**Hand-over note: municipal forestry department, after the site visit**

They want a multirotor drone that sows tree seed over burnt hillsides too steep and ashy to walk. One pilot and one helper drive it up in a pickup, fly, refill and fly again. We expect to build 10 a year.

What it must do:
- Carry 2 kg of seed per fill. Coated seed weighs about 0.8 kg a litre, bare pine seed 0.6. Pellets run up to 8 mm.
- Sow 100 g a minute in an even stream, and drop nothing when sowing is off.
- Hover for 12 minutes with a full load.
- Follow programmed lines by satellite, with a pilot on the radio who can stop it.
- Come down under control if one motor or propeller fails.

Limits:
- Take-off mass with seed: 13 kg at most.
- Span over the turning blades: 1.6 m at most, for take-off from forest tracks.
- Packed for the pickup: 600 × 600 mm on the floor and 650 mm high, standing on its own gear, with nothing unplugged.
- It lands on rough ground. A level touchdown at 1 m/s with a full load must do no damage.
- Burnt snags stand everywhere and have hooked their present machine by its landing gear. While it sows, no landing gear may hang in the lowest 250 mm of the machine's standing height.
- Seed is refilled in the field, on the machine, without tools.
- Air up to 40 °C, with ash and dust. They don't fly in rain.

What it must fit:
- Their chargers take six-cell lithium packs (22.2 V) with XT90 plugs.

How it flies, folds, meters seed and stands is open, and so are materials, processes and suppliers.

The designer's answer:

## What the seed and the hillside ask for

Two kilograms of coated seed at 0.8 kg a litre needs 2.5 litres. I estimate 8.6 kg for the empty machine. With leads and small parts it may come nearer 9.8 kg, so I size for 11.8 kg at take-off, or 116 N.

The loads that matter are full thrust on an arm, a touchdown at 1 m/s, and the loss of one rotor.

## Eight rotors

Six larger rotors would fit in 1.6 m. But when one of six fails, the opposite one must idle to keep balance, and no control is left in reserve.

With eight rotors of 25 N each, the remaining seven still balance in tilt and yaw at 2 × (25 + 25 + 20.7) = 141 N, above the 116 N needed.

Each rotor is 381 mm across, on a 1045 mm circle. Neighbouring shafts are 400 mm apart, which leaves about 16 mm between tips at the closest. Each rotor leans 3° sideways, so that its thrust adds to its yaw torque: 25 N × sin 3° × 0.52 m = 0.68 N m.

Hover takes 14.5 N a rotor. Torque follows thrust, so 0.55 N m at full thrust becomes 0.32 N m, against the motor's rated 0.35. The ideal hover power is 8 × 105 W. At 48 % overall efficiency that is 1.75 kW, or about 80 A. Two 12 Ah packs in parallel, used to 80 %, give 19.2 Ah / 80 A = 14 minutes.

## Arms that fold down beside the hopper

Rigid arms span 1.42 m and miss the packing limit. Arms that unplug put sixteen connectors in the ash. Folded upward from the same hinge, they would stand some 830 mm high, against 650 allowed.

So each arm swings 95° down about a hinge 426 mm above the ground. It reaches about 406 mm, so its end hangs some 20 mm clear.

Thrust presses the arm's root against the back wall of its bracket, so the lock only has to stop the arm from dropping. A sprung lever hooks over a lug with a 7° wedge, which takes up play and holds by friction.

The hub is two G10 plates, 2 mm thick and 51 mm apart. Thrust tips each bracket with 25 N × 390 mm / 51 mm = 190 N in each plate. Two aluminium pillars per bracket carry this on 4.9 mm necks. The plates are screwed against the pillars' shoulders, so these screws clamp no nylon, which would creep.

## Legs that leave the snags alone

Fixed legs cannot meet the 250 mm rule. Each leg therefore swings 70° outward, and its skid ends about 400 mm up.

At touchdown each skid stops 5.9 kg. With an estimated 14 mm of give, the peak is 2 × (2.95 + 0.81) J / 0.014 m = 540 N. I design for 550 N.

The skid lies 170 mm outside the hinge, so the moment is 94 N m. The link works on a 20 mm lever and sees 4.7 kN. A servo holding that on a 15 mm crank would need 70 N m, and it stalls at 2. So the crank goes past centre and rests on a steel post, and its own 16 mm journal takes the load. The servo's hexagon shaft floats and gives only torque. Lifting needs at most 0.5 N m × 15/20 = 0.38 N m, and a spring helps.

Crank, socket, axle, servo plate and mount bars are 7075. Each servo plate passes its leg's moment to a bar under the hub through two 5 mm dowels 51 mm apart, at about 1.8 kN each plus their share of the landing load.

## Metering without a hole

A shutter must open about 40 mm for 8 mm pellets not to bridge. The usual flow rule, 0.58 ρ √g (D − 1.4 d)^2.5, then gives 0.2 kg a second, and the hopper is empty in ten seconds.

A cell wheel turns the rate into a speed. Twelve cells hold 10 cm³. With bare seed, five sixths filled, that is 5 g a turn, so 20 rpm gives 100 g a minute. Two brushes strike the cells level. Each spans 44° against a cell's 32°, so the gate is shut wherever it stops. Soft bristles also spare the seed from hard edges.

## Filling under a covered belly

The hub and packs cover the hopper. Taking it off at each refill means handling 2 kg and a cable.

I make it a drawer. Pull two R-clips, draw it 130 mm forward to its stops and slide the lid out. About 48 mm of the mouth then stands past the hub, between the front arms. The gate's lead stays plugged in.

## Making ten a year

Ten machines need 80 each of brackets, roots, pods and levers, too few for moulds. These and the hopper parts are printed in PA12 powder. The bores for the arms' pivots and the seats of the gate's bushes are reamed, because printed holes vary too much for a close fit.

Plates are routed: G10 for the two that carry arms, packs and legs, phenolic for the hatch, the deck and each retract's lighter side plate. Highly loaded metal pieces are milled or turned. The hopper's two beams are 2 mm aluminium channels, cut and bent.

Arm, leg and skid tubes are bought carbon. Motors, controllers, blades, servos, radios and packs are bought too.

## Leads, assembly and service

A fused board in the hub feeds each arm. Power and signal leads run inside the tube. Between two ties they lie in a 125 mm loop, of which a fold draws about 25. The satellite unit with its compass stands on a mast, above the packs. The laser rangefinder, sealed and good for 100 m, is taped under the lower plate's front corner and looks down past the lid's tab.

The order is: lower plate with bars, board and electronics; brackets; retracts; arms, plugged in while the hub is open; top plate, levers and hatch; legs; dispenser; rotors; packs. The flight electronics come out through the hatch.

## Check against the brief

- **Seed load:** to be tested with coated seed, since 2 kg needs all of the 2.5 litres, levelled by hand into the corners. Missed with bare seed, which fills it at 1.5 kg. The hopper must grow to more than 2 / 0.6 = 3.33 litres, so that its corners need no levelling, with a fill line for coated seed; whether it still clears the folded arms has to be worked out.
- **100 g a minute, nothing when off:** to be tested, and calibrated for each seed. An 8 mm pellet stands 1 mm proud of its 7 mm cell, so the test must show that it neither jams nor leaks at the brushes. At this rate a 14-minute flight sows only 1.4 kg; emptying 2 kg in one flight takes about 143 g a minute.
- **12 minutes' hover:** 14 by calculation, to be tested.
- **Programmed lines, radio stop:** equipment fitted, to be tested. The barometer can't tell how near a slope is, so the rangefinder measures the height above the ground.
- **One rotor lost:** 141 N against 116 N, to be tested in flight. The busiest motors then give 0.55 × 116/141 = 0.45 N m, above their rated 0.35, so it must land at once.
- **Take-off mass:** not yet shown. The heavier estimate, 11.8 kg, is only 9 % under the 13 allowed, so all pieces and leads must be added up before release, and the first machine weighed.
- **Span:** met, 1.42 m.
- **Packed size:** met, about 521 × 480 × 561 mm. Only light friction holds the folded blades and rotors, so each machine needs eight loose foam holders, one for each rotor, which are still to be drawn.
- **Touchdown at 1 m/s:** to be tested. The gear gives little, and I estimate two small spots on the crank near the yield of 7075. Before release the give must be measured and the crank's stress worked out from it; if it passes yield, the crank must be thicker. Rough ground is to be tested too, as the spout clears only 72 mm.
- **Landing gear over snags:** met. The fixed frames end at 299 mm and the raised skids at 400. The seed spout still hangs at 72 mm and the radio's whip aerial at about 220, and either can catch. The rangefinder faces down and sees no snag ahead, so the machine must hold a height over the ground that clears the tallest snag on the line, and the spread of seed from that height has to be tested.
- **Refill without tools:** met.
- **40 °C and ash:** to be tested. A stroke of the legs lasts only 3 to 4 s, but legs can jam. Both servos at stall would draw 6.8 V × 5 A = 34 W without pause, and their regulator would lose about 3.8 W. I estimate a rise of 44 °C a watt inside its plastic box, so with 40 °C outside it would pass 200 °C. The leg servos therefore have overload protection, set to a third of full pull. A stalled servo then gives 0.67 N m, still above the 0.38 that lifting takes, for a ninth of the power. The regulator loses less than 1 W and stays below 85 °C. The gate's servo has no such protection yet. Jammed, it would draw 6 V × 3 A = 18 W, and its regulator, losing about 2 W in the same box, would reach some 128 °C. A jammed leg and a jammed gate belong in the test, as does the motors' heat in a full hover, at 0.32 N m against 0.35 rated. The motor bearings are shielded, not sealed.
- **Six-cell packs, XT90:** met. The packs have no fuse or diode of their own, so both must be plugged in at equal charge. Each machine needs a cell checker, which is still to be listed. Before either pack goes in, it must show the same voltage for both on their balance leads, or the fuller pack charges the other with nothing to limit the current.

## Open points

Not yet in the model that follows, and holding up its release:

- for bare seed: the larger hopper;
- for a jammed gate: overload protection in its servo;
- to go with each machine: the foam holders and the cell checker;
- to be worked out: the take-off mass from all pieces and leads, and the crank's stress from the gear's measured give.

design.py (build123d, millimetres) builds the pieces and their assembly, and ends with product, the parts list, where each made piece names the folder of its shop programs. Its other words: bodies: what moves as one, the first standing still; joins: how the copies of a body hold; joints: a tree, each at 0 in the pose drawn; stops: copies that meet at the end of a range; loops: pins that close a linkage; springs: their two ends; cables: drawn only; order: each copy with the way it comes from, and how far; show: about six seconds of the product at work; bends: pressed aside as the other moves; limbs: a latch, tab or flap that bends as part of its piece; carries: the load of its use; yearly: how many are made in a year; spec: the ratings, loads, sizes and flows of such a product; drives: what moves each axis; tools: tool points with their payload; balances: it walks, flies, swims or balances. Part 1 of 4:

FILE: design.py
import math

from build123d import *


# Seed-sowing octocopter, front toward -y.
# Screws that go into metal are set with medium threadlocker, which is not listed

# Hub
ARMS, FIRST_ARM, FRONT_ARMS = 8, -112.5, 2  # the first two arms are the red ones
LOWER_Z, PLATE_T, HUB_H = 402, 2, 51
PLATE_FLAT, PLATE_CORNER = 142, 25  # octagon with a flat toward each arm
WINDOW_IN, WINDOW_OUT, WINDOW_R, WINDOW_HALF = 80, 108, 7, 13  # between the arms
WELL_D = 60  # for the battery leads, under the distribution board
LEAD_WAY, WAY_D, WAY_BORE, WAY_OD = (62, 80), 25, 19, 31  # the grommets through which those leads go down
GRIP_W, GRIP_H, GRIP_T, TIE_W, TIE_T = 22, 8, 1.6, 4.8, 1.2  # their clamp and its cable tie
SIDE_WAY, SIDE_WAY_D, SIDE_WAY_BORE, SIDE_WAY_OD = (60, -58), 16, 12, 21  # the grommets for the radio's lead and the servo board's
BAND_W, BAND_T, BAND_HEAD = 2.5, 1, (4.7, 5, 3.6)  # the small cable ties
TIE_WEB, TIE_HOLE, TIE_PITCH, SADDLE_L, SADDLE_H = 5, 4, 8, 8, 4  # each goes through two holes, or under a saddle
TWIN_TIES, SINGLE_TIES = [(44, -80, 90), (42, 58, 90), (100, -76, 0)], [(-20, 58, 180), (-90, 58, 180)]  # under the lower plate, and the way that the leads run
ARM_LEAD, THROTTLE_LEAD, CORE_D, CORE_PITCH, LOOP_R = 5, 2, 1.5, 1.6, 17.5
DECK_Z = LOWER_Z + PLATE_T
TOP_Z = DECK_Z + HUB_H
ROOF_Z = TOP_Z + PLATE_T
HATCH_W, HATCH_L, HATCH_LAP, HATCH_SCREWS, NUT_SEAT = 72, 174, (5, 15), (44, 160), 4.2  # between the packs
HATCH_TOP = ROOF_Z + PLATE_T
M3_CLEAR, M4_CLEAR, TAPPING_D, PILOT_D, SMALL_PILOT_D = 3.4, 4.5, 2.9, 2.3, 1.8

# Arm hinge and lock; x and z are measured from the hinge
HINGE_R, HINGE_Z, RISE, FOLD = 160, 426, 8, 95
BRACKET_W, BRACKET_BACK, CHEEK_R = 30, 34, 10
PILLAR_X, PILLAR_Y, PILLAR_D, PILLAR_GRIP, PILLAR_TAP = -28, 10, 7, 0.08, 10  # two metal pillars are pressed into each bracket
NECK_HOLE, NECK_PLAY, NECK_L, BRACKET_PLAY = 5, 0.1, PLATE_T - 0.2, 0.3  # their ends stand in the plates, which clamp no nylon
TAIL_X, TAIL_TIE, TAIL_W, TAIL_T, TAIL_TOP = -80, -74, 8, 4, DECK_Z + 6.5  # the arm's leads are tied to the bracket's tail
PIVOT_D, PIVOT_BORE, LOCK_PIN_D, LEVER_BORE = 5, 5.05, 4, 4.2  # shoulder screws; bracket and root are reamed for them
TONGUE_W, TONGUE_R, TONGUE_TOP, SIDE_PLAY = 20, 8, 34, 0.3
CABLE_WAY, PILLAR_WAY, LIP_R = 13, 10, 8
LOCK_X, LOCK_Z, LOCK_BOSS, LOCK_OPEN = -3, 42, 5, 35
HOOK_R, HOOK_DROP, HOOK_TIP, HOOK_TOP, HOOK_SPARE = 24, 3, -4, 2, 3.5  # a wedge of 7 degrees that takes up 0.4 mm
LEVER_W, SHELF = 28, 1
PIN_D, PIN_L, PIN_DRILL = 3, 30, 3.05  # ISO 8752 spring pins; the drill lies in the middle of their H12
COIL_R, COIL_WIRE, COIL_PITCH, COIL_TURNS = 3.25, 1.3, 1.4, 9  # lock spring: 140 N mm when shut, 3.6 N at the thumb
COIL_TAIL, COIL_NOSE, TAIL_SLANT, NOSE_SLANT, COIL_PRELOAD = 9.2, 11, 7, 10, 63

# Arm
SPAN, LEAN = 1045, 3
TUBE_D, TUBE_WALL, TUBE_UP, TUBE_START = 25, 1, 20, 14
COLLAR_D, COLLAR_BORE, ROOT_START, ROOT_END, ROOT_PIN_X = 31, TUBE_D + 0.2, 11, 52, 42

# Pod; measured from the tube's axis under the motor
POD_R, POD_TOP, POD_RIM, POD_WALL, POD_DECK = 27, 11.5, -9, 2, 3
POD_BACK, POD_SEAT, POD_NECK = -74, -43, -38
CLAMP_XS, CLAMP_Z, CLAMP_HALF = (-69, -56), -18.5, 4
POD_PIN_X = {1: -69, -1: -62}  # the cross pin takes the hole of its rotor's hand, and so sets the lean
SINK_T, SINK_SCREW_Y = 1.5, 22
FINS, FIN_L, FIN_H, FIN_T, FIN_GAP, FIN_X = 6, 40, 4.5, 1.5, 4.5, -3
DAMPER_D, DAMPER_FLANGE, EYELET_D, EYELET_T, LAMP_D, LAMP_X = 6.5, 1.5, 4, 0.5, 8, 28
GROMMET_D, GROMMET_BORE, GROMMET_OD, GROMMET_LIP = 12, 8, 16, 2
LEAD_X = -16  # where the phase leads rise
POD_TIE_X, POD_SADDLE, POD_LEADS = -34.5, (5, 9, 1.2), [(-1.8, -1.3), (3.2, 0.2)]  # the saddle's length, width and underside, and the two leads on it

# Motor 4114 and rotor
MOTOR_D, MOTOR_H, MOTOR_BASE, MOTOR_PCD, SHAFT_D = 46, 25, 4, 25, 4
STATOR_D, STACK, SLOTS, MAGNETS, AIR_GAP = 41, 14, 24, 22, 0.4
BEARING_D, BEARING_W, BEARING_ZS, NECK_D = 11, 4, (1.5, 15), 15  # 694ZZ
MOTOR_Z, RING_Z, RING_H = POD_TOP + DAMPER_FLANGE, MOTOR_BASE + 1, STACK + 3
ROTOR_D, ROTOR_PITCH, BLADE_X, BLADE_ROOT, BLADE_T, BLADE_FOLD = 381, 132, 15, 7, 4, 90
HUB_T, HUB_GAP, HUB_SCREW_Y, HUB_HALF, COVER_T, CAP_D, CAP_H = 4.5, 5.1, 8, 13, 2, 9, 4
EYE_D, SLEEVE_PLAY, SLEEVE_BORE, SLEEVE_SEAT = 5, 0.05, 3.1, 0.8  # the sleeve on which a blade swings
SLEEVE_L = HUB_GAP + 2 * SLEEVE_SEAT
BLADE_ROWS = [(28, 12.5, 3.4, 0), (36, 15, 3.4, 0.3), (48, 24, 3.2, 0.85), (62, 31, 3, 1), (80, 34, 2.8, 1), (105, 33, 2.4, 1),
              (130, 29, 2, 1), (155, 24, 1.6, 1), (175, 18, 1.2, 1), (186, 12, 1, 1), (ROTOR_D / 2, 6, 0.7, 1)]  # radius, chord, thickness, share of the pitch
ARM_L = (SPAN / 2 - HINGE_R + (TUBE_UP + MOTOR_Z + MOTOR_H) * math.sin(math.radians(RISE))) / math.cos(math.radians(RISE))  # the span lies between the rotors' seats
TUBE_L = round(ARM_L + POD_SEAT - TUBE_START)
POD_X = TUBE_START + TUBE_L - POD_SEAT

# Landing gear; x outward and y up from the leg's hinge, z along it
RAIL_GAUGE, LEG_Z, SPLAY, LEG_SWING = 155, 378, 25, 70
LEG_D, SKID_D, SKID_WALL, SKID_L, BUFFER_D, BUFFER_L, BUFFER_END = 22, 14, 1.5, 450, 25, 36, 5
LEG_L = (LEG_Z - BUFFER_D / 2) / math.cos(math.radians(SPLAY))
FRAME_HALF, FRAME_T, FRAME_TOP = 40, 4, LOWER_Z - LEG_Z
BAR_W, BAR_H, BAR_L, BAR_UP_XS = 8, 14, 240, (-115, -88, 88, 115)  # two bars join the retracts under the hub
BAR_YS = (BAR_W / 2 - FRAME_HALF, FRAME_HALF - BAR_W / 2)
BAR_SCREWS, BAR_DOWELS = ([(x, FRAME_TOP - BAR_H / 2) for x in xs] for xs in ((-10, 21), (-20, 31)))  # in each plate
DOWEL_D, DOWEL_L, DOWEL_SEAT, DOWEL_HOLE = 5, BAR_W + FRAME_T, 4.98, 5.02  # tight in the bar, and a sliding fit in the plate
BAR_TAPS, BAR_SEATS = ([(side * (RAIL_GAUGE / 2 + x), 0) for side in (-1, 1) for x, _ in spots] for spots in (BAR_SCREWS, BAR_DOWELS))
CROSS_D, CROSS_PLAY, CROSS_TAP, CROSS_FLATS, SPIGOT_D, SPIGOT_L = 14, 0.1, 14, 17, 8, FRAME_T - 0.2
BOSS_H, AXLE_BOSS, STOP_BOSS, CRANK_BOSS, STOP_SEAT = 12, 9.5, 6.5, 12.5, 5.97  # on the servo plate
BUSH_D, BUSH_SEAT, BUSH_L, BUSH_COLLAR = 18, 18.06, 12, 21
SOCKET_W, SOCKET_L, SOCKET_FLOOR, SOCKET_SCREW = 26, 56, 18, (-16.5, -44)
SOCKET_BORE, SOCKET_SINK, LUG_R, LUG_TAP = LEG_D + 0.1, 4.5, 6.5, 12
BUSH_REACH = FRAME_HALF - BOSS_H - SOCKET_W / 2 - 0.2
SLIT_W, SLIT_D, SLIT_AT = 1.2, 63, (-37, -50)
LEG_TUBE_L = round(LEG_L - SOCKET_FLOOR - SKID_D / 2 - 3)
TEE_R, TEE_L, TEE_H, TEE_D, TEE_FLATS, SKID_BORE = 8.5, 44, 46, 26, 25, SKID_D + 0.1  # it stands 4 mm above the buffers' tread
TEE_CROSS, TEE_SEAT = 36, LEG_L - SOCKET_FLOOR - LEG_TUBE_L  # the leg's cross bolt and its end, above the skid's axis
COLLAR_AT, COLLAR_W, EYE_X = 212, 8, 17
ANCHOR, POST_D, POST_L, POST_GROOVE = (44, 6), 6, 15, 12
GROOVE_D, GROOVE_W, POST_TAP = 3.5, 2, 7
SPRING_D, SPRING_WIRE, SPRING_FREE = 5, 0.7, 140
SERVO_AT, CRANK, ROCKER, ROCKER_ANGLE, OVER_CENTRE = (44.5, -20), 15, 24, -60, 4
LINK_T, LINK_EYE, LINK_PIN, PIN_PLAY, LINK_FLANGE = 6, 8.5, 10, 0.05, 18  # composite bushes 10 x 12 x 7
CRANK_T, CRANK_L, CRANK_HUB, STOP_ARM, STOP_L, SERVO_LIFT, EAR_TAP = 5.5, 25, 13, 14, 24, 12, 7
JOURNAL_D, JOURNAL_PLAY, JOURNAL_FLANGE, LINER_T = 16, 0.04, 24, 1  # composite bush 16 x 18 x 17
CIRCLIP_GROOVE, CIRCLIP_SLOT, CIRCLIP_T = 15.2, 1.1, 1  # DIN 471, 16 x 1
CRANK_SOCKET, RELIEF_D, RELIEF_L = 7.1, 9, 11  # a hexagon in which the servo's shaft floats
RETAINER_D, RETAINER_T = 16, 1.2  # penny washers

# Standard servo, 25-tooth spline
SERVO_L, SERVO_W, SERVO_EARS, SERVO_EAR_T, SERVO_AXIS = 40.4, 20, 54.5, 2.5, 10.1
SERVO_UP, SERVO_DOWN, DRIVE_FLATS, DRIVE_Z, DRIVE_L = 10, 26.7, 7, 12, 10  # with a hexagon shaft on the spline
GEAR_D, GEAR_T, GEAR_Z = 14, 2, 7.5  # its last gear, which the case shuts in; the teeth are not drawn
SERVO_MID = SERVO_AXIS - SERVO_L / 2
SERVO_HOLES = [(SERVO_MID + x, y) for x in (-24.75, 24.75) for y in (-5, 5)]
SERVO_Z = FRAME_HALF + FRAME_T + SERVO_LIFT + SERVO_EAR_T
LINK_Z = SOCKET_W / 2 + LINER_T + 0.3
LUG_Z = LINK_Z + LINK_T + 0.3
CRANK_Z = LINK_Z + LINK_T + LINER_T + 0.1
CIRCLIP_Z = FRAME_HALF + FRAME_T + 0.1 - CRANK_Z

# Seed dispenser
RAIL_Z, RAIL_D, RAIL_HOLE, RAIL_TAP, REAR_GAP = 310, 8, 8.1, 12, 3  # the gap lies between hopper and rear beam
NOSE_D, NOSE_L, NOSE_TAPER, NOSE_TIP, NOSE_PLAY = 6, 11, 4, 3.5, 1  # the rail's front end, and its play in the beam
E_CLIP_D, E_CLIP_GROOVE, E_CLIP_T, R_CLIP_WIRE, R_CLIP_L, R_CLIP_HOLE = 14, 7, 0.9, 1.6, 36, 2  # DIN 6799 and DIN 11024
BEAM_L, BEAM_H, BEAM_FLANGE, BEAM_T, BEAM_BOLT_X = 230, 25, 10, 2, 35  # the sheet is stiff enough to be tumbled
BEAM_TIE_X = 28  # on each side of the gate's plug
FRONT_HOLES = {(BEAM_BOLT_X, 0): M4_CLEAR, (RAIL_GAUGE / 2, 0): NOSE_D + NOSE_PLAY}
REAR_HOLES = {(RAIL_GAUGE / 2, 0): M4_CLEAR, (BEAM_TIE_X, -TIE_PITCH / 2): TIE_HOLE, (BEAM_TIE_X, TIE_PITCH / 2): TIE_HOLE}
HOPPER_W, HOPPER_D = 125, 175
RAIL_BACK, RAIL_SHOULDER = HOPPER_D / 2 + REAR_GAP, HOPPER_D + REAR_GAP
RAIL_L = RAIL_SHOULDER + NOSE_L
RAIL_GROOVES = [RAIL_BACK + side * (FRAME_HALF + FRAME_T + 0.2 + E_CLIP_T / 2) for side in (-1, 1)]
R_CLIP_AT, R_CLIP_PULL = RAIL_SHOULDER + BEAM_T + 0.3 + R_CLIP_HOLE / 2, 25  # only the beam's web lies between shoulder and clip
HOPPER_TOP, HOPPER_NECK, HOPPER_BOTTOM, HOPPER_TAPER, HOPPER_R, HOPPER_WALL = 323, 296, 101, 21, 14, 1.8
RIB_W, RIB_T, TAB_W, TAB_L, DRAW = 5, 3, 4, 10, 130  # the hopper is a drawer: its ribs, their stop tabs, and its travel
RUNNER_L, RUNNER_FLOOR, RUNNER_WALL, RUNNER_PLAY, RUNNER_EYE, RUNNER_BORE = 170, 3.5, 2.5, 0.6, 7, 8.5
RUNNER_Z, DRAW_STOP = HOPPER_TOP - RIB_T - RUNNER_FLOOR - 0.05, (HOPPER_W / 2 + RIB_W + TAB_W / 2 + 0.3, HOPPER_D / 2 - TAB_L - DRAW - TAPPING_D / 2)
FUNNEL_TOP, THROAT_Z, THROAT_D, THROAT_WALL, THROAT_LAP = 215, 166, 40, 2.5, 4  # it holds 2.5 litres: 1.5 kg of bare pine seed, 2 kg of coated
MOUTH_W, MOUTH_D, LID_W, LID_D, LID_T = 96, 140, 108, 160, 2
CATCH_L, CATCH_W, CATCH_TAB, CATCH_LIFT = 28, 44, 32, 6.5  # the tab stands 16 mm out past the beam
CATCH_ROOT = CATCH_L - LID_D / 2
FLOOR_T, FLOOR_SCREWS, SPOUT_D, SPOUT_WALL, SPOUT_END = 3, (89, 139), 25, 1.2, 72
GATE_Z, GATE_D, GATE_L, GATE_PLAY, GATE_WALL, GATE_CORE, GATE_SOCKET = 133, 40, 45, 0.5, 2.5, 21, 7.5
CELLS, CELL_L, CELL_W, CELL_DEPTH, CELL_TAPER, CELL_ROW = 6, 16, 11, 7, 10, 10  # two staggered rows, for seed and pellets to 8 mm
CHAMBER_R, CHAMBER_WALL, CONE_Z, COVER_SCREW_X = 29.5, 2, 99, 32.5  # a pellet falls freely all round the barrel
BRUSH_ANGLE, BRUSH_R, BRUSH_BACK, BRISTLE_W, BRISTLE_ROWS, BRISTLE_GAP = 65, 33, (18, 5), 15, 8, 0.2  # the bristles skim 44 degrees of the barrel, and a cell takes 32
GATE_BUSH_D, GATE_BUSH_L, GATE_FLANGE, GATE_BOSS = 12, 9, 20, 19  # plain bushes 12 x 14 x 9
GATE_BORE, GATE_JOURNAL = 13.95, 11.6  # their seats are reamed, and the journals left as sintered
GATE_ROOM = GATE_L / 2 + GATE_PLAY
GATE_FACE, GATE_SEAT, GATE_END = GATE_ROOM + GATE_WALL, GATE_L / 2 + 0.2 + LINER_T, GATE_L / 2 + 0.2 + GATE_BUSH_L
GATE_SERVO_Y = GATE_END + 0.4 + DRIVE_Z
LEAD_HOLE, HOPPER_TIE_Z = (26, GATE_Z), 195  # in the back wall
JR_W, JR_T, JR_L, JR_IN, SHROUD_L = 7.9, 2.7, 14, 10, 18  # the gate servo's three-pin plug, 2.54 mm, and its socket

# Batteries and electronics
PACK_W, PACK_L, PACK_H, PACK_X = 86, 140, 70, 83
PACK_PAD, PAD_T, HEAD_ROOM = 8, 3, 9  # foam under the packs and under the flight controller
STRAP_W, STRAP_T, STRAP_Y = 16, 1, 20
INLET_X, INLET_Y, INLET_W, INLET_D, INLET_HOLES = 62, 92, 22, 11, 30  # XT90 panel sockets
GPS_D, GPS_Z, GPS_H, MAST_D, FOOT_H, FOOT_SCREW_X = 60, 549, 12, 8, 22, 12
MAST_L = GPS_Z + 6 - HATCH_TOP - 3
PDB_FLAT, PDB_T, PDB_LIFT, STACK_XY, STANDOFF_L = 56, 2, 5, 28, 20
OUTLET_R, SIGNAL_Y, AUX_Y, AUX_ARMS = 46, 13.4, -13.7, (2, 6)  # sockets at the board's edge
FIT_DEPTH, FIT_PITCH, FIT_PEG, FIT_PEG_D = 8.92, 3, 4.6, 3  # Micro-Fit 3.0 socket: its pins and its peg lie so far behind its mouth
BATTERY_PAD, LEAD_D, PACK_LEAD = (5.5, 17), 4.9, 6.6  # 8 AWG silicone lead; plus behind the centre, minus in front of it
XT60_PITCH, XT60_PIN, XT60_NOSE, PLUG_GRIP, PLUG_IN = 7.2, 2.7, (13.2, 5.8), 0.04, 5
PDB_Z = DECK_Z + PDB_LIFT
SHELF_W, SHELF_D, SHELF_T, SHELF_Z = 112, 92, 1.5, PDB_Z + PDB_T + STANDOFF_L
PILOT_W, PILOT_L, PILOT_H, UNIT_X = 50, 82, 15, 42
PORT_Z, PORT_H, PORT_DEPTH = 5, 4, 3
PILOT_PORTS = {"power": (-90, -13, 9), "switch": (-90, -3, 6), "buzzer": (-90, 6, 6), "satellite": (90, 13, 9), "ribbon": (90, 0, 13), "receiver": (90, -13.5, 7),
               "radio": (180, 27, 9), "servos": (0, -27, 7), "rangefinder": (-90, 14.5, 6)}  # the way that each socket faces, its place along that face, and its width
SWITCH_AT, SWITCH_D, BUZZER_AT, GPS_HOLE = (0, -60), 7, (0, -128), (-14, 56)
BOX_W, BOX_H, BOX_D, BOX_WALL, BOX_AT = 64, 40, 24, 1.6, (104, -90, 374)
BOX_HANGERS, BOX_POSTS, BOARD_LIFT = (-24, -4), (24, 29), 3
BOARD_W, BOARD_H, BOARD_T = 59, 35, 1.6
SERVO_PORTS, POWER_PORT, SIGNAL_PORT = {"right leg": -11, "left leg": 0, "gate": 11}, -6, 6  # along the board's ends
RADIO_AT, WHIP_AT, WHIP_L, WHIP_SPLAY = (-121, 366), (-40, 6), 158, 16
AERIAL_AT, AERIAL_D, AERIAL_L, AERIAL_DROOP = (104, 100), 4, 96, 33
MOUNT_D, MOUNT_H, MOUNT_AXIS = 12, 13, 9  # the aerials' mount
RANGER_AT, RANGER_W, RANGER_D, RANGER_H = (0, -131), 30, 20, 43  # the rangefinder looks down in front of the lid's tab

BOTTOM = (Align.CENTER, Align.CENTER, Align.MIN)
TOP = (Align.CENTER, Align.CENTER, Align.MAX)


def turned(x, y, angle):
    c, s = math.cos(math.radians(angle)), math.sin(math.radians(angle))
    return x * c - y * s, x * s + y * c


def polar(r, angle, centre=(0, 0)):
    x, y = turned(r, 0, angle)
    return centre[0] + x, centre[1] + y


def outline(*corners):
    """The face inside a taut band round circles (x, y, r), counter-clockwise; r = 0 is a corner, a negative r a hollow."""
    pairs = list(zip(corners, corners[1:] + corners[:1]))
    normals = [math.degrees(math.atan2(b[1] - a[1], b[0] - a[0]) - math.acos((a[2] - b[2]) / math.dist(a[:2], b[:2]))) for a, b in pairs]
    with BuildSketch() as sketch:
        with BuildLine():
            for k, (a, b) in enumerate(pairs):
                arrive, leave = normals[k - 1], normals[k]
                if a[2]:
                    sweep = (leave - arrive) % 360 if a[2] > 0 else -((arrive - leave) % 360)
                    ThreePointArc(*[polar(a[2], arrive + sweep * f, a) for f in (0, 0.5, 1)])
                Line(polar(a[2], leave, a), polar(b[2], leave, b))
        make_face()
    return sketch.sketch


def hopper_taper(z):
    return HOPPER_TAPER * max(HOPPER_NECK - z, 0) / (HOPPER_NECK - HOPPER_BOTTOM)


# The retract's four-bar, with the leg down
LUG = polar(ROCKER, ROCKER_ANGLE - 90)  # on the socket
LUG_DOWN, LUG_UP = turned(*LUG, SPLAY), turned(*LUG, SPLAY + LEG_SWING)
CRANK_DOWN = 180 + OVER_CENTRE
CRANK_PIN = polar(CRANK, CRANK_DOWN, SERVO_AT)
LINK_L = math.dist(CRANK_PIN, LUG_DOWN)
LINK_ANGLE = math.degrees(math.atan2(LUG_DOWN[1] - CRANK_PIN[1], LUG_DOWN[0] - CRANK_PIN[0]))
REACH_UP = math.dist(SERVO_AT, LUG_UP)
CRANK_SWING = round(CRANK_DOWN - 180 + math.degrees(math.acos((CRANK**2 + REACH_UP**2 - LINK_L**2) / (2 * CRANK * REACH_UP))))
STOP_AT = polar(CRANK_HUB + POST_D / 2, CRANK_DOWN + 90, polar(STOP_ARM, CRANK_DOWN, SERVO_AT))
RAIL_AT = (0, RAIL_Z - LEG_Z)
COIL_BEND = 360 * COIL_TURNS + NOSE_SLANT - TAIL_SLANT
COIL_W = COIL_PITCH * COIL_BEND / 360
COIL_TAIL_TIP = (*turned(-COIL_TAIL, -COIL_R, TAIL_SLANT), -COIL_W / 2)
COIL_NOSE_TIP = (*turned(COIL_NOSE, -COIL_R, NOSE_SLANT), COIL_W / 2)
HANGER_SPOTS = [(BOX_AT[0] + x, BOX_AT[1] - BOX_D / 2) for x in BOX_HANGERS]
BOX_TIE = Pos(0, -BOX_H / 2 - SADDLE_H, BOX_D / 2) * Rot(90, 0, 0)
HOPPER_TIE = Pos(0, (HOPPER_D - hopper_taper(HOPPER_TIE_Z)) / 2 + SADDLE_H, HOPPER_TIE_Z) * Rot(-90, 0, 0)
AZIMUTHS = [FIRST_ARM + 360 / ARMS * k for k in range(ARMS)]
HANDS = [(-1) ** k for k in range(ARMS)]  # 1: counter-clockwise from above


# ---- Hub ----

def hub_blank():
    """What both hub plates share: the octagon and the pillars' holes."""
    with BuildSketch() as blank:
        RegularPolygon(PLATE_FLAT, ARMS, major_radius=False)
        fillet(blank.vertices(), PLATE_CORNER)
        with PolarLocations(HINGE_R + PILLAR_X, ARMS, FIRST_ARM):
            with Locations((0, -PILLAR_Y), (0, PILLAR_Y)):
                Circle(NECK_HOLE / 2, mode=Mode.SUBTRACT)
    return blank.sketch


def hub_window():
    return outline((WINDOW_IN, -WINDOW_HALF / 2, WINDOW_R), (WINDOW_OUT, -WINDOW_HALF, WINDOW_R), (WINDOW_OUT, WINDOW_HALF, WINDOW_R), (WINDOW_IN, WINDOW_HALF / 2, WINDOW_R))


def make_lower_plate():
    with BuildPart() as plate:
        with BuildSketch():
            add(hub_blank())
            with Locations(*[Rot(0, 0, a) for a in (0, 90, 180, 270)]):
                add(hub_window(), mode=Mode.SUBTRACT)
            Circle(WELL_D / 2, mode=Mode.SUBTRACT)
            with Locations(LEAD_WAY, (-LEAD_WAY[0], LEAD_WAY[1])):
                Circle(WAY_D / 2, mode=Mode.SUBTRACT)
            with Locations(SIDE_WAY, (-SIDE_WAY[0], SIDE_WAY[1])):
                Circle(SIDE_WAY_D / 2, mode=Mode.SUBTRACT)
            with Locations(*[Location((x, y), a) for x, y, a in TWIN_TIES + SINGLE_TIES]):
                with GridLocations(0, TIE_PITCH, 1, 2):
                    Circle(TIE_HOLE / 2, mode=Mode.SUBTRACT)
            with GridLocations(2 * STACK_XY, 2 * STACK_XY, 2, 2):
                Circle(M3_CLEAR / 2, mode=Mode.SUBTRACT)
            with Locations(*[(x, y) for x in BAR_UP_XS for y in BAR_YS], *HANGER_SPOTS):
                Circle(M3_CLEAR / 2, mode=Mode.SUBTRACT)
        extrude(amount=PLATE_T)
    return plate.part


def make_top_plate():
    """It is the battery tray as well."""
    with BuildPart() as plate:
        with BuildSketch():
            add(hub_blank())
            with Locations(*[Rot(0, 0, a) for a in (0, 180, 225, 315)]):
                add(hub_window(), mode=Mode.SUBTRACT)
            for side in (-1, 1):
                with GridLocations(2 * (PACK_X + side * (PACK_W + STRAP_T) / 2), 2 * STRAP_Y, 2, 2):
                    SlotOverall(STRAP_W + 1.5, 4, rotation=90, mode=Mode.SUBTRACT)
            with Locations((-INLET_X, INLET_Y), (INLET_X, INLET_Y)):
                RectangleRounded(INLET_W + 0.6, INLET_D + 0.6, 2, mode=Mode.SUBTRACT)
                with GridLocations(INLET_HOLES, 0, 2, 1):
                    Circle(M3_CLEAR / 2, mode=Mode.SUBTRACT)
            RectangleRounded(HATCH_W - 2 * HATCH_LAP[0], HATCH_L - 2 * HATCH_LAP[1], 10, mode=Mode.SUBTRACT)
            with GridLocations(*HATCH_SCREWS, 2, 2):
                Circle(NUT_SEAT / 2, mode=Mode.SUBTRACT)
            with Locations(*HANGER_SPOTS):
                Circle(3.5, mode=Mode.SUBTRACT)  # a driver reaches the servo box's screws through these
        extrude(amount=PLATE_T)
    return plate.part


def make_hatch():
    """It carries the mast and the arming switch. The electronics come out through its opening"""
    with BuildPart() as hatch:
        with BuildSketch():
            RectangleRounded(HATCH_W, HATCH_L, 12)
            with Locations(*GridLocations(*HATCH_SCREWS, 2, 2), (-FOOT_SCREW_X, 0), (FOOT_SCREW_X, 0)):
                Circle(M3_CLEAR / 2, mode=Mode.SUBTRACT)
            with Locations(SWITCH_AT):
                Circle(SWITCH_D / 2 + 0.1, mode=Mode.SUBTRACT)
            with Locations(GPS_HOLE):
                Circle(6, mode=Mode.SUBTRACT)  # passes the satellite unit's plug
        extrude(amount=PLATE_T)
    return hatch.part


def make_controller_deck():
    """Covers the distribution board and carries the flight electronics"""
    with BuildPart() as deck:
        with BuildSketch():
            RectangleRounded(SHELF_W, SHELF_D, 14)
            with GridLocations(2 * STACK_XY, 2 * STACK_XY, 2, 2):
                Circle(M3_CLEAR / 2, mode=Mode.SUBTRACT)
        extrude(amount=SHELF_T)
    return deck.part


def make_distribution_board():
    with BuildPart() as board:
        with BuildSketch():
            RegularPolygon(PDB_FLAT, ARMS, major_radius=False)
            with GridLocations(2 * STACK_XY, 2 * STACK_XY, 2, 2):
                Circle(1.6, mode=Mode.SUBTRACT)
            with GridLocations(2 * BATTERY_PAD[0], 2 * BATTERY_PAD[1], 2, 2):
                Circle(LEAD_D / 2, mode=Mode.SUBTRACT)
            with PolarLocations(OUTLET_R, ARMS, FIRST_ARM):
                with Locations((0, -XT60_PITCH / 2), (0, XT60_PITCH / 2)):
                    Circle(XT60_PIN / 2, mode=Mode.SUBTRACT)
            with Locations(*[turned(PDB_FLAT - FIT_PEG, AUX_Y, AZIMUTHS[k]) for k in AUX_ARMS]):
                Circle(FIT_PEG_D / 2, mode=Mode.SUBTRACT)
        extrude(amount=PDB_T)
    return board.part


def make_lead_clamp():
    """Covers the well. A cable tie draws the packs' leads into its seats, so that their solder joints carry nothing"""
    with BuildPart() as clamp:
        with BuildSketch():
            RectangleRounded(2 * STACK_XY + 7, 2 * STACK_XY + 7, 3.5)
            with GridLocations(2 * STACK_XY, 2 * STACK_XY, 2, 2):
                Circle(M3_CLEAR / 2, mode=Mode.SUBTRACT)
        extrude(amount=GRIP_T)
        with BuildSketch():
            Rectangle(GRIP_W, 2 * BATTERY_PAD[1])
        extrude(amount=GRIP_T + GRIP_H)
        with Locations((0, 0, GRIP_T + GRIP_H)):
            Box(GRIP_W + 2 * TIE_T, 2 * BATTERY_PAD[1], GRIP_H - TIE_W - 1, align=TOP)  # keeps the tie on
        with GridLocations(2 * BATTERY_PAD[0], 2 * BATTERY_PAD[1], 2, 2):
            Hole(PACK_LEAD / 2 + 0.3)
    return clamp.part


def make_lead_tie():
    """As it lies round the clamp and the four leads."""
    x, y = BATTERY_PAD
    corners = [(GRIP_W / 2, y, 0.02), (x, y, PACK_LEAD / 2), (-x, y, PACK_LEAD / 2), (-GRIP_W / 2, y, 0.02)]
    with BuildPart() as tie:
        with BuildSketch():
            for grown, mode in ((TIE_T, Mode.ADD), (0, Mode.SUBTRACT)):
                add(outline(*[(side * u, side * v, r + grown) for side in (1, -1) for u, v, r in corners]), mode=mode)
            with Locations((GRIP_W / 2 + TIE_T / 2, 0)):
                Rectangle(5, 7, align=(Align.MIN, Align.CENTER))  # its head
        extrude(amount=TIE_W)
    return tie.part


def small_tie(*band):
    """A cable tie about x, as it lies round the circles (y, z, r). Its head is on top."""
    with BuildPart() as tie:
        with BuildSketch(Plane.YZ):
            for grown, mode in ((BAND_T, Mode.ADD), (0, Mode.SUBTRACT)):
                add(outline(*[(y, z, r + grown) for y, z, r in band]), mode=mode)
        extrude(amount=BAND_W / 2, both=True)
        with Locations((0, 0, max(z + r for _, z, r in band) + BAND_T / 2)):
            Box(*BAND_HEAD, align=BOTTOM)
        with Locations(tie.faces().sort_by(Axis.Z)[-1].center()):
            Box(BAND_W + 0.6, 2.5 * BAND_T, BAND_HEAD[2] - BAND_T / 2, align=TOP, mode=Mode.SUBTRACT)
    return tie.part


def make_flat_tie(panel, layers):
    """It holds flat leads on a panel whose face is z = 0"""
    y, z = (TIE_WEB - CORE_D) / 2, CORE_D / 2 + (layers - 1) * CORE_PITCH
    return small_tie((TIE_WEB / 2, -panel, 0), (y, z, CORE_D / 2), (-y, z, CORE_D / 2), (-TIE_WEB / 2, -panel, 0))


def tie_saddle():
    """A bridge on a printed wall, for a tie; its face is z = 0."""
    with BuildPart() as saddle:
        Box(SADDLE_L, TIE_WEB, SADDLE_H + 1, align=TOP)
        with Locations((0, 0, -PLATE_T)):
            Box(BAND_W + 1, TIE_WEB, SADDLE_H - PLATE_T, align=TOP, mode=Mode.SUBTRACT)
    return saddle.part


def make_bracket_tie():
    """It takes the pull of a folding arm off the plugs on the board"""
    half = TAIL_W / 2
    return small_tie((half, -TAIL_T, 0), (half, 0, 0), (0, ARM_LEAD + THROTTLE_LEAD / 2, THROTTLE_LEAD / 2), (-half, 0, 0), (-half, -TAIL_T, 0))


def make_bracket_pillar():
    """The plates are screwed against its shoulders, and its necks take the 190 N with which full thrust shears each plate"""
    with BuildPart() as pillar:
        Cylinder(PILLAR_D / 2, HUB_H)
        Cylinder((NECK_HOLE - NECK_PLAY) / 2, HUB_H + 2 * NECK_L)
        ends = pillar.edges().filter_by(GeomType.CIRCLE).group_by(Axis.Z)
        chamfer(ends[0] + ends[-1], 0.3)
        with Locations(*[Rot(a, 0, 0) * Pos(0, 0, HUB_H / 2 + NECK_L) for a in (0, 180)]):
            Hole(1.5, PILLAR_TAP)
            Hole(1.25, PILLAR_TAP + 1.5)
    return pillar.part


def make_arm_bracket():
    low, high = DECK_Z - HINGE_Z, TOP_Z - BRACKET_PLAY - HINGE_Z
    step = PLATE_FLAT + 0.5 - HINGE_R
    ledge = LOCK_Z - LOCK_BOSS
    with BuildPart() as bracket:
        with BuildSketch(Plane.XZ):
            add(outline((-BRACKET_BACK, low, 0), (-3, low, 0), (0, 0, CHEEK_R), (*turned(CHEEK_R, LOCK_Z - SHELF, RISE), 0),
                        (*turned(LOCK_X - LOCK_BOSS + 1, LOCK_Z - SHELF, RISE), 0), (step, high + 6, 0), (step, high, 0), (-BRACKET_BACK, high, 0)))
            with Locations(turned(LOCK_X, LOCK_Z, RISE)):
                Circle(LOCK_BOSS)
        extrude(amount=BRACKET_W / 2, both=True)
        with BuildSketch(Plane.XZ):  # the fork; its back wall stops the arm both raised and folded
            Polygon(turned(-TONGUE_R, 0, RISE), turned(0, -TONGUE_R, RISE - FOLD), turned(40, -TONGUE_R, RISE - FOLD), (40, -40), (40, 60),
                    turned(-20, 60, RISE), turned(-20, ledge, RISE), turned(-TONGUE_R, ledge, RISE), align=None)
            Circle(TONGUE_R + 0.4)
        extrude(amount=TONGUE_W / 2 + SIDE_PLAY, both=True, mode=Mode.SUBTRACT)
        with BuildSketch(Plane.YZ.offset(-BRACKET_BACK)):
            with Locations((0, (low + high) / 2)):
                RectangleRounded(PILLAR_WAY, HUB_H - 7, 3)
        extrude(amount=BRACKET_BACK - 15, mode=Mode.SUBTRACT)
        with BuildSketch(Plane.YZ):
            with Locations((0, 17.5)):
                RectangleRounded(CABLE_WAY, 18, 3)  # the leads' window
        extrude(amount=-16, mode=Mode.SUBTRACT)
        with BuildSketch(Plane.XZ):
            with Locations((-19.5, -7), (-19.5, 15)):
                SlotOverall(18, 7, rotation=90)
        extrude(amount=BRACKET_W, both=True, mode=Mode.SUBTRACT)
        with BuildSketch(Plane.XY.offset(TAIL_TOP - HINGE_Z)):  # the tail, with a waist for the tie
            add(outline((TAIL_X + 2, TAIL_W / 2, 2), (TAIL_X + 2, -TAIL_W / 2, 2), (PILLAR_X, -TAIL_W, 0), (PILLAR_X, TAIL_W, 0)))
            with Locations((TAIL_TIE, -TAIL_W), (TAIL_TIE, TAIL_W)):
                Rectangle(BAND_W + 1, TAIL_W, mode=Mode.SUBTRACT)
        extrude(amount=-TAIL_T)
        with Locations((PILLAR_X, -PILLAR_Y, high), (PILLAR_X, PILLAR_Y, high)):
            CounterSinkHole((PILLAR_D - PILLAR_GRIP) / 2, PILLAR_D / 2 + 0.4, HUB_H, 90)
        with BuildSketch(Plane.XZ):
            Circle(PIVOT_D / 2)
            with Locations(turned(LOCK_X, LOCK_Z, RISE)):
                Circle(LOCK_PIN_D / 2)
        extrude(amount=BRACKET_W, both=True, mode=Mode.SUBTRACT)
    return bracket.part


def make_lock_lever():
    """About its pin. The hook's face is a self-locking cam: the spring drives it down until the arm has no play."""
    heel, under, rest = turned(-7, -LOCK_BOSS, -LOCK_OPEN), HOOK_TOP + HOOK_SPARE, HOOK_SPARE / 2 - SHELF
    with BuildPart() as lever:
        with BuildSketch(Plane.XZ):
            add(outline((0, 0, LOCK_BOSS), (13, -4.5, 0), (19, under, 0), (HOOK_R - 2, under, 0), (HOOK_R - 2, HOOK_TIP, 0), (HOOK_R + 3, HOOK_TIP, 0),
                        (39, 9.5, 1.5), (30, 15, -5), (8, 4, 6), (-6, 3, 2.4), (*heel, 0)))
        extrude(amount=TONGUE_W / 2, both=True)
        with BuildSketch(Plane.XZ.offset(TONGUE_W / 2 - 0.5)):  # wings that brace the hook, and rest on the bracket when the arm is down
            add(outline((7, rest, 0), (15, rest, 0), (20, -8, 3), (26, -8, 3), (30, 4, 3), (10, 5, 3)))
        wing = extrude(amount=(LEVER_W - TONGUE_W) / 2 + 0.5)
        mirror(wing, Plane.XZ)
        with Locations(Location((40, 0, TUBE_UP - LOCK_Z + HOOK_SPARE - 0.3), (0, 90, 0))):
            Cylinder(COLLAR_D / 2 + 0.2, 54, mode=Mode.SUBTRACT)
        with Locations((29, 0, HOOK_TIP)):
            Box(30, TONGUE_W + 1, 10, align=TOP, mode=Mode.SUBTRACT)
        with BuildSketch(Plane.XZ):
            with Locations((0, -HOOK_DROP)):
                Circle(HOOK_R + 0.01)
            with Locations((HOOK_R + 2, under)):
                Rectangle(12, 15, align=(Align.CENTER, Align.MAX), mode=Mode.INTERSECT)
        extrude(amount=TONGUE_W / 2 - 0.5, both=True, mode=Mode.SUBTRACT)
        with BuildSketch(Plane.XZ):  # the spring's room
            floor = [turned(x, -COIL_R - COIL_WIRE / 2, NOSE_SLANT) for x in (4, COIL_NOSE + 0.7)]
            Polygon((-10, -6), (floor[0][0], -6), *floor, (floor[1][0], 4.7), (-2, 4.7), (-10, 2.5), align=None)
        extrude(amount=(COIL_W + COIL_WIRE) / 2 + 0.4, both=True, mode=Mode.SUBTRACT)
        Cylinder(LEVER_BORE / 2, LEVER_W, rotation=(90, 0, 0), mode=Mode.SUBTRACT)
    return lever.part


def make_lock_spring():
    """Torsion spring about z: its tail bears on the bracket and its nose presses the lever shut"""
    with BuildPart() as spring:
        Cylinder(COIL_R + COIL_WIRE / 2 + 0.02, COIL_W + COIL_WIRE + 0.04)
        Cylinder(COIL_R - COIL_WIRE / 2 - 0.02, 2 * COIL_W, mode=Mode.SUBTRACT)
        with BuildSketch(Plane(COIL_TAIL_TIP, z_dir=(*polar(1, TAIL_SLANT), 0))):
            Circle(COIL_WIRE / 2)
        extrude(amount=COIL_TAIL)
        with BuildSketch(Plane(COIL_NOSE_TIP, z_dir=(*polar(-1, NOSE_SLANT), 0))):
            Circle(COIL_WIRE / 2)
        extrude(amount=COIL_NOSE)
    return spring.part


# ---- Arm ----

def make_arm_root():
    with BuildPart() as root:
        with BuildSketch(Plane.YZ.offset(ROOT_START)):
            with Locations((0, TUBE_UP)):
                Circle(COLLAR_D / 2)
        extrude(amount=ROOT_END - ROOT_START)
        chamfer(root.edges().sort_by(Axis.X)[-1], 1.5)
        with BuildSketch(Plane.XZ):
            add(outline((0, 0, TONGUE_R), (13, 3 - TONGUE_R, 3), (38, 10, 0), (26, 30, 0), (12, TONGUE_TOP, 0), (-TONGUE_R, TONGUE_TOP, 0)))
        extrude(amount=TONGUE_W / 2, both=True)
        with BuildSketch(Plane.XZ):  # the lug, with a ramp that lifts the lever
            Polygon((8, TONGUE_TOP - 1), (24, TONGUE_TOP - 1), (24, LOCK_Z + HOOK_TOP), (17, LOCK_Z + HOOK_TOP), align=None)
            with Locations((LOCK_X, LOCK_Z - HOOK_DROP)):
                Circle(HOOK_R, mode=Mode.INTERSECT)
        extrude(amount=7, both=True)
        with Locations(Location((ROOT_END, 0, TUBE_UP), (0, 90, 0))):
            CounterSinkHole(COLLAR_BORE / 2, COLLAR_BORE / 2 + 0.5, ROOT_END - TUBE_START, 90)
        with BuildSketch(Plane.YZ.offset(TUBE_START)):
            with Locations((0, TUBE_UP)):
                RectangleRounded(CABLE_WAY, 18, 4)
        extrude(amount=-30, mode=Mode.SUBTRACT)
        with BuildSketch(Plane.XZ):  # a round lip, over which the leads lie when the arm is folded
            sill = TUBE_UP - 9
            add(outline((-TONGUE_R, sill - LIP_R, 0), (LIP_R - TONGUE_R, sill - LIP_R, 0), (TUBE_START, sill, 0), (TUBE_START, TUBE_UP, 0), (-TONGUE_R, TUBE_UP, 0)))
            add(outline((LIP_R - TONGUE_R, sill - LIP_R, LIP_R), (TUBE_START, sill - 2 * LIP_R, 0), (TUBE_START, sill, 0)), mode=Mode.SUBTRACT)
        extrude(amount=CABLE_WAY / 2, both=True, mode=Mode.SUBTRACT)
        with BuildSketch(Plane.XZ):
            Circle(PIVOT_BORE / 2)
            with Locations((ROOT_PIN_X, TUBE_UP)):
                Circle(PIN_D / 2)
        extrude(amount=COLLAR_D, both=True, mode=Mode.SUBTRACT)
    return root.part


def tube(d, length, hole_d=0, *holes, wall=TUBE_WALL):
    """Along z, with cross holes along x."""
    with BuildPart() as piece:
        with BuildSketch():
            Circle(d / 2)
            Circle(d / 2 - wall, mode=Mode.SUBTRACT)
        extrude(amount=length)
        for z in holes:
            with Locations((0, 0, z)):
                Cylinder(hole_d / 2, 2 * d, rotation=(0, 90, 0), mode=Mode.SUBTRACT)
    return piece.part


def make_arm_tube(hand):
    """Both pins' holes are drilled through fitting and tube together, in a jig that sets the pod's lean."""
    return tube(TUBE_D, TUBE_L, PIN_D, ROOT_PIN_X - TUBE_START, TUBE_L + POD_PIN_X[hand] - POD_SEAT)


def pod_plan(inset=0, back=POD_SEAT):
    return outline((0, 0, POD_R - inset), (back + 5, 10, 5 - inset), (back + 5, -10, 5 - inset))


def make_pod():
    with BuildPart() as pod:
        extrude(Pos(0, 0, POD_RIM) * pod_plan(), amount=POD_TOP - POD_RIM)
        fillet(pod.edges().group_by(Axis.Z)[-1], 4)
        with BuildSketch(Plane.XZ):
            Polygon((POD_BACK, 0), (POD_NECK - 0.5, 0), (POD_NECK - 0.5, 10.5), (POD_SEAT - 1, COLLAR_D / 2), (POD_BACK + 1, COLLAR_D / 2), (POD_BACK, COLLAR_D / 2 - 1), align=None)
        revolve(axis=Axis.X)
        with BuildSketch(Plane.XZ):  # clamp ears
            add(outline((CLAMP_XS[0], CLAMP_Z, 4), (CLAMP_XS[1], CLAMP_Z, 4), (CLAMP_XS[1] + 4, -12, 0), (CLAMP_XS[0] - 4, -12, 0)))
        extrude(amount=CLAMP_HALF, both=True)
        with Locations(Location((LAMP_X, 0, 0), (0, 90, 0))):
            Cylinder(LAMP_D / 2 + 2.5, 6, align=TOP)
        extrude(Pos(0, 0, POD_RIM) * pod_plan(POD_WALL), amount=POD_TOP - POD_DECK - POD_RIM, mode=Mode.SUBTRACT)
        with Locations((0, -SINK_SCREW_Y, POD_RIM), (0, SINK_SCREW_Y, POD_RIM)):
            Cylinder(3.5, POD_TOP - POD_DECK - POD_RIM, align=BOTTOM)
            Cylinder(PILOT_D / 2, 11, align=BOTTOM, mode=Mode.SUBTRACT)
        with Locations(Location((POD_BACK, 0, 0), (0, -90, 0))):
            CounterSinkHole(COLLAR_BORE / 2, COLLAR_BORE / 2 + 0.4, POD_SEAT - POD_BACK, 90)
            Hole(GROMMET_D / 2, POD_NECK + 4 - POD_BACK)
        with Locations((POD_TIE_X, 0, POD_TOP)):  # the leads' saddle, and the slots for their tie
            length, width, under = POD_SADDLE
            Box(length, width, POD_TOP - under, align=TOP)
            with GridLocations(0, width + 2 * BAND_T, 1, 2):
                Box(BAND_W + 1, 2 * BAND_T, POD_DECK, align=TOP, mode=Mode.SUBTRACT)
        with Locations(*[Location((x, 0, 0), (90 - hand * LEAN, 0, 0)) for hand, x in POD_PIN_X.items()]):
            Cylinder(PIN_D / 2, 2 * COLLAR_D, mode=Mode.SUBTRACT)
        with Locations((POD_BACK, 0, -16)):
            Box(2 * (CLAMP_XS[1] + 6 - POD_BACK), 1.5, 14, mode=Mode.SUBTRACT)
        with Locations((CLAMP_XS[1] + 5.5, 0, -16)):
            Box(1.2, 40, 24, mode=Mode.SUBTRACT)  # frees the clamp's jaws
        with BuildSketch(Plane.XZ):
            with Locations(*[(x, CLAMP_Z) for x in CLAMP_XS]):
                Circle(M3_CLEAR / 2)
            with Locations((-30, 0), (-24, 0), (-18, 0)):
                SlotOverall(9, 2.5, rotation=90)  # vents
        extrude(amount=POD_R, both=True, mode=Mode.SUBTRACT)
        with BuildSketch(Plane.XY.offset(POD_TOP)):
            Circle(5)
            with PolarLocations(MOTOR_PCD / 2, 4, 45):
                Circle(DAMPER_D / 2)
            with Locations((LEAD_X, 0)):
                SlotOverall(12, 4.5, rotation=90)
        extrude(amount=-POD_DECK, mode=Mode.SUBTRACT)
        with Locations(Location((LAMP_X, 0, 0), (0, 90, 0))):
            Hole(LAMP_D / 2 + 0.1, 8)
    return pod.part


def make_pod_tie():
    """It is drawn tight from outside when the pod is shut, and keeps all pull off the controller's plugs"""
    (_, width, under), (power, throttle) = POD_SADDLE, POD_LEADS
    return small_tie((width / 2, POD_TOP, 0), (-width / 2, POD_TOP, 0), (-width / 2, under, 0), (*power, ARM_LEAD / 2), (*throttle, THROTTLE_LEAD / 2), (width / 2, under, 0))


def make_heat_sink():
    """Closes the pod from below and carries the speed controller."""
    with BuildPart() as sink:
        extrude(pod_plan(0, POD_NECK), amount=SINK_T)
        with BuildSketch(Plane.XY.offset(SINK_T)):
            with Locations((FIN_X, 0)):
                with GridLocations(0, FIN_T + FIN_GAP, 1, FINS):
                    Rectangle(FIN_L, FIN_T)
        extrude(amount=FIN_H)
        with Locations((0, -SINK_SCREW_Y), (0, SINK_SCREW_Y)):
            Hole(1.6)
    return sink.part


def make_speed_controller():
    with BuildPart() as unit:
        with Locations((-5, 0)):
            Box(44, 24, 4, align=BOTTOM)
        with Locations((-24, 0, 4)):
            Box(6, 16, 7, align=BOTTOM)
        with BuildSketch(Plane.YZ.offset(-27)):  # sockets for the arm's lead, whose two 3.5 mm bullets and signal plug pass the grommet one by one
            with Locations((-5, 7.5), (0, 7.5)):
                Circle(1.75)
            with Locations((5, 7.5)):
                Rectangle(3, 5)
        extrude(amount=PLUG_IN, mode=Mode.SUBTRACT)
        with Locations((2, -8, 7.4), (2, 8, 7.4)):
            Cylinder(3.5, 15, rotation=(0, 90, 0))
        with Locations((-4, 0, 4)):
            Box(7, 7, 1, align=BOTTOM)
    return unit.part


def make_lamp():
    with BuildPart() as lamp:
        Cylinder(LAMP_D / 2 + 1.5, 4.5, align=BOTTOM)
        fillet(lamp.edges().sort_by(Axis.Z)[-1], 3)
        Cylinder(LAMP_D / 2, 6, align=TOP)
    return lamp.part


def make_grommet(hole, bore, flange, panel):
    """The panel reaches down from z = 0."""
    with BuildPart() as grommet:
        with Locations((0, 0, GROMMET_LIP / 2), (0, 0, -panel - GROMMET_LIP / 2)):
            Cylinder(flange / 2, GROMMET_LIP)
        fillet(grommet.edges(), 0.4 * GROMMET_LIP)
        Cylinder(hole / 2, panel, align=TOP)
        Hole(bore / 2)
        fillet(grommet.edges().filter_by(GeomType.CIRCLE).filter_by(lambda e: abs(e.radius - bore / 2) < 0.01), 0.2 * GROMMET_LIP)
    return grommet.part

def make_damper():
    """As its eyelet squeezes it, about the middle of the pod's deck."""
    with BuildPart() as damper:
        Cylinder(4.5, POD_DECK + 2 * DAMPER_FLANGE)
        Cylinder(4.5, POD_DECK, mode=Mode.SUBTRACT)
        Cylinder(DAMPER_D / 2, POD_DECK)
        Hole(EYELET_D / 2)
    return damper.part


def make_eyelet():
    """The motor's screw clamps through it, and its flange keeps the damper from pulling over the head."""
    with BuildPart() as eyelet:
        Cylinder(EYELET_D / 2, POD_DECK + 2 * DAMPER_FLANGE, align=BOTTOM)
        Cylinder(4, EYELET_T, align=TOP)
        Hole(1.55)
    return eyelet.part


def make_motor_base():
    with BuildPart() as base:
        with BuildSketch():
            Circle(STATOR_D / 2)
            with PolarLocations(STATOR_D / 2 - 1, 4):
                Circle(7.5, mode=Mode.SUBTRACT)
            with PolarLocations(MOTOR_PCD / 2, 4, 45):
                Circle(1.5, mode=Mode.SUBTRACT)
        extrude(amount=MOTOR_BASE)
        Cylinder(NECK_D / 2, BEARING_ZS[1] + BEARING_W, align=BOTTOM)
        Cylinder(BEARING_D / 2, BEARING_ZS[0] + BEARING_W, align=BOTTOM, mode=Mode.SUBTRACT)
        with Locations((0, 0, BEARING_ZS[1] + BEARING_W)):
            CounterBoreHole(BEARING_D / 2 - 1, BEARING_D / 2, BEARING_W)
    return base.part


def make_motor_bearing():
    with BuildPart() as bearing:
        Cylinder(BEARING_D / 2, BEARING_W, align=BOTTOM)
        for z in (0, BEARING_W):
            with BuildSketch(Plane.XY.offset(z)):  # shields
                Circle(BEARING_D / 2 - 0.8)
                Circle(SHAFT_D / 2 + 0.8, mode=Mode.SUBTRACT)
            extrude(amount=0.3, both=True, mode=Mode.SUBTRACT)
        Hole(SHAFT_D / 2 + 0.02)
    return bearing.part


def make_motor_stator():
    with BuildPart() as stator:
        with Locations((0, 0, MOTOR_BASE + 2 + STACK / 2)):
            Cylinder(STATOR_D / 2, STACK)
            Cylinder(STATOR_D / 2 - 1.2, STACK + 2.8)  # the coils' heads
            Cylinder(12, 2 * STACK, mode=Mode.SUBTRACT)
            Cylinder(12, STACK - 2)
            Cylinder(NECK_D / 2, 2 * STACK, mode=Mode.SUBTRACT)
            with PolarLocations(STATOR_D / 2, SLOTS, 180 / SLOTS):
                Box(15, 0.9, 2 * STACK, mode=Mode.SUBTRACT)
    return stator.part


def make_motor_magnet_ring():
    with BuildPart() as ring:
        with BuildSketch(Plane.XY.offset(RING_Z)):
            Circle(MOTOR_D / 2)
            Circle(MOTOR_D / 2 - 0.9, mode=Mode.SUBTRACT)
        extrude(amount=RING_H)
        with Locations((0, 0, RING_Z + 1)):
            with PolarLocations(STATOR_D / 2 + AIR_GAP + 0.7, MAGNETS):
                Box(1.4, 4.6, STACK, align=BOTTOM)
    return ring.part


def make_motor_bell():
    with BuildPart() as bell:
        with BuildSketch(Plane.XY.offset(RING_Z + RING_H)):
            Circle(MOTOR_D / 2)
            with PolarLocations(16.5, 8):
                RectangleRounded(8, 7, 2, rotation=20, mode=Mode.SUBTRACT)  # the spokes are the fan
        extrude(amount=1.5)
        with Locations((0, 0, MOTOR_H)):
            Cylinder(11, 5.5, align=TOP)
            with Locations((0, -HUB_SCREW_Y), (0, HUB_SCREW_Y)):
                Hole(1.5, 5.5)
            Cylinder(SHAFT_D / 2 + 0.7, MOTOR_H - BEARING_ZS[1] - BEARING_W - 0.05, align=TOP)
        Cylinder(SHAFT_D / 2, MOTOR_H + HUB_T, align=BOTTOM)
        chamfer(bell.edges().sort_by(Axis.Z)[-1], 0.4)
        with Locations((0, 0, BEARING_ZS[0] - 0.05)):
            Cylinder(3.5, 0.6, align=TOP)  # retaining clip
    return bell.part


def hub_plan():
    side = BLADE_X - BLADE_ROOT
    return outline((BLADE_X, 0, BLADE_ROOT), (0, HUB_HALF - side, side), (-BLADE_X, 0, BLADE_ROOT), (0, side - HUB_HALF, side))


def hub_block():
    """It spaces the cover and stops the folded blades."""
    with BuildSketch(Plane.XY.offset(HUB_T)) as middle:
        RectangleRounded(2 * (BLADE_X - BLADE_ROOT), 2 * HUB_HALF - 4, 5)
    return middle.sketch


def make_blade_hub():
    with BuildPart() as hub:
        extrude(hub_plan(), amount=HUB_T)
        extrude(hub_block(), amount=HUB_GAP)
        Hole(SHAFT_D / 2 + 0.01)
        with GridLocations(0, 2 * HUB_SCREW_Y, 1, 2):
            Hole(1.6)
        with Locations((-BLADE_X, 0, HUB_T), (BLADE_X, 0, HUB_T)):
            CounterBoreHole(1.5, EYE_D / 2, SLEEVE_SEAT)
    return hub.part


def make_hub_cover():
    with BuildPart() as cover:
        extrude(hub_plan(), amount=COVER_T)
        Cylinder(CAP_D / 2, COVER_T + CAP_H, align=BOTTOM)
        with Locations((0, -HUB_SCREW_Y), (0, HUB_SCREW_Y)):
            Hole(1.55)
        with Locations(*[Location((x, 0, 0), (180, 0, 0)) for x in (-BLADE_X, BLADE_X)]):
            CounterBoreHole(1.55, EYE_D / 2, SLEEVE_SEAT)
    return cover.part


def make_blade_sleeve():
    """Seated in hub and cover, it takes the blade's pull of 1 kN in double shear, and the screw is drawn tight on it"""
    with BuildPart() as sleeve:
        Cylinder((EYE_D - SLEEVE_PLAY) / 2, SLEEVE_L, align=BOTTOM)
        chamfer(sleeve.edges().filter_by(GeomType.CIRCLE), 0.1)
        Hole(SLEEVE_BORE / 2)
    return sleeve.part


def blade_section(radius, chord, thick, share, hand):
    twist = share * math.degrees(math.atan(ROTOR_PITCH / (2 * math.pi * radius)))
    points = []
    for k in range(14):
        c, s = polar(1, 360 * k / 14)
        y, z = turned(chord * (c / 2 - 0.1 * share), thick / 2 * s * (1 + 0.6 * share * c) + 0.04 * share * chord * (s * s - 0.5), twist)
        points.append((radius - BLADE_X, hand * y, z))
    return Face(Wire([Edge.make_spline(points, periodic=True, parameters=list(range(15)))]))


def make_blade(hand):
    """About its hinge; hand 1 turns counter-clockwise."""
    with BuildPart() as blade:
        loft([blade_section(*row, hand) for row in BLADE_ROWS])
        extrude(outline((0, 0, BLADE_ROOT - 0.3), (5, 2 - BLADE_ROOT, 2), (13, 2.3 - BLADE_ROOT, 2), (13, BLADE_ROOT - 2.3, 2), (5, BLADE_ROOT - 2, 2)), amount=BLADE_T / 2, both=True)
        Hole(EYE_D / 2)
    return blade.part


# ---- Landing gear ----

def retract_plan():
    """What both plates of a retract share. The finger at the foot carries the payload rail, and the hopper's runner lies on it."""
    ledge = RUNNER_Z - LEG_Z
    with BuildSketch() as plan:
        add(outline((-22, FRAME_TOP - 4, 4), (-14, -27, 5), (3, -46, -5), (4, ledge + 4, -4), (-11.5, ledge - 2, 2), (-7.5, RAIL_AT[1] - 5, 6),
                    (31, RAIL_AT[1] - 5, 6), (43, -47, -6), (62, -28, 5), (57, 6, 7), (35, FRAME_TOP - 4, 4)))
        with Locations(*BAR_SCREWS):
            Circle(M4_CLEAR / 2, mode=Mode.SUBTRACT)
        with Locations(*BAR_DOWELS):
            Circle(DOWEL_HOLE / 2, mode=Mode.SUBTRACT)
        with Locations(RAIL_AT):
            Circle(RAIL_HOLE / 2, mode=Mode.SUBTRACT)
        with Locations((23, RAIL_AT[1] + 10)):
            SlotOverall(24, 12, rotation=90, mode=Mode.SUBTRACT)
    return plan.sketch


def make_retract_plate():
    with BuildPart() as plate:
        extrude(retract_plan(), amount=FRAME_T)
        Hole(SPIGOT_D / 2)
        with Locations(ANCHOR):
            Hole(M3_CLEAR / 2)
    return plate.part


def crank_boss():
    """One rib joins the seats of the axle, the stop post and the crank."""
    ears = [(SERVO_AT[0] + x, SERVO_AT[1] + y, 3.5) for x, y in SERVO_HOLES[2:]]
    return outline((0, 0, AXLE_BOSS), (13.5, -21.5, -10), (*STOP_AT, STOP_BOSS), *ears, (*SERVO_AT, CRANK_BOSS), (25, 4, -10))


def make_servo_plate():
    """Axle and crank both sit in its boss, so the link's 470 N of standing and 4700 N of landing go past the servo"""
    with BuildPart() as plate:
        extrude(retract_plan(), amount=FRAME_T)
        extrude(crank_boss(), amount=-BOSS_H)
        with Locations(Location((*SERVO_AT, -BOSS_H), (180, 0, 0))):
            CounterSinkHole(JOURNAL_D / 2 + LINER_T, JOURNAL_D / 2 + LINER_T + 0.8, counter_sink_angle=90)
        with Locations(Location((0, 0, -BOSS_H), (180, 0, 0))):
            CounterSinkHole(CROSS_D / 2, CROSS_D / 2 + 0.4, BOSS_H, 90)
            Hole(M4_CLEAR / 2)
        with Locations((*SERVO_AT, FRAME_T)):
            with Locations(*SERVO_HOLES):
                Hole(1.5, EAR_TAP)
                Hole(1.25, EAR_TAP + 2)
        with Locations(STOP_AT):
            Hole(STOP_SEAT / 2)
    return plate.part


def make_mount_bar():
    """Each takes one leg's moment, 94 N m in a landing, by two dowels. No upright hole lies where it is greatest"""
    with BuildPart() as bar:
        Box(BAR_L, BAR_H, BAR_W)
        with Locations(*BAR_TAPS):
            Hole(2)
        with Locations(*BAR_SEATS):
            Hole(DOWEL_SEAT / 2)
        with Locations(*[Location((x, 0, 0), (90, 0, 0)) for x in BAR_UP_XS]):
            Hole(1.5)
    return bar.part


def make_cross_shaft():
    """The leg's axle, turned from hexagon bar. One end sits in the servo plate's boss, and its spigot in the other plate"""
    with BuildPart() as shaft:
        with Locations((0, 0, FRAME_HALF)):
            Cylinder((CROSS_D - CROSS_PLAY) / 2, 2 * FRAME_HALF, align=TOP)
        with Locations((0, 0, -FRAME_HALF)):
            Cylinder((SPIGOT_D - CROSS_PLAY) / 2, SPIGOT_L, align=TOP)
        ends = shaft.edges().group_by(Axis.Z)
        chamfer(ends[0] + ends[-1], 0.4)
        with BuildSketch(Plane.XY.offset(-FRAME_HALF)):
            RegularPolygon(CROSS_FLATS / 2, 6, major_radius=False)
        extrude(amount=BOSS_H)
        with Locations((0, 0, FRAME_HALF), Location((0, 0, -FRAME_HALF - SPIGOT_L), (180, 0, 0))):
            Hole(2, CROSS_TAP)
            Hole(1.65, CROSS_TAP + 2)
    return shaft.part


def make_pivot_bush():
    with BuildPart() as bush:
        Cylinder(BUSH_COLLAR / 2, BUSH_REACH, align=BOTTOM)
        Cylinder(BUSH_SEAT / 2, BUSH_L, align=TOP)
        chamfer(bush.edges().sort_by(Axis.Z)[0], 0.5)
        Hole(CROSS_D / 2)
    return bush.part
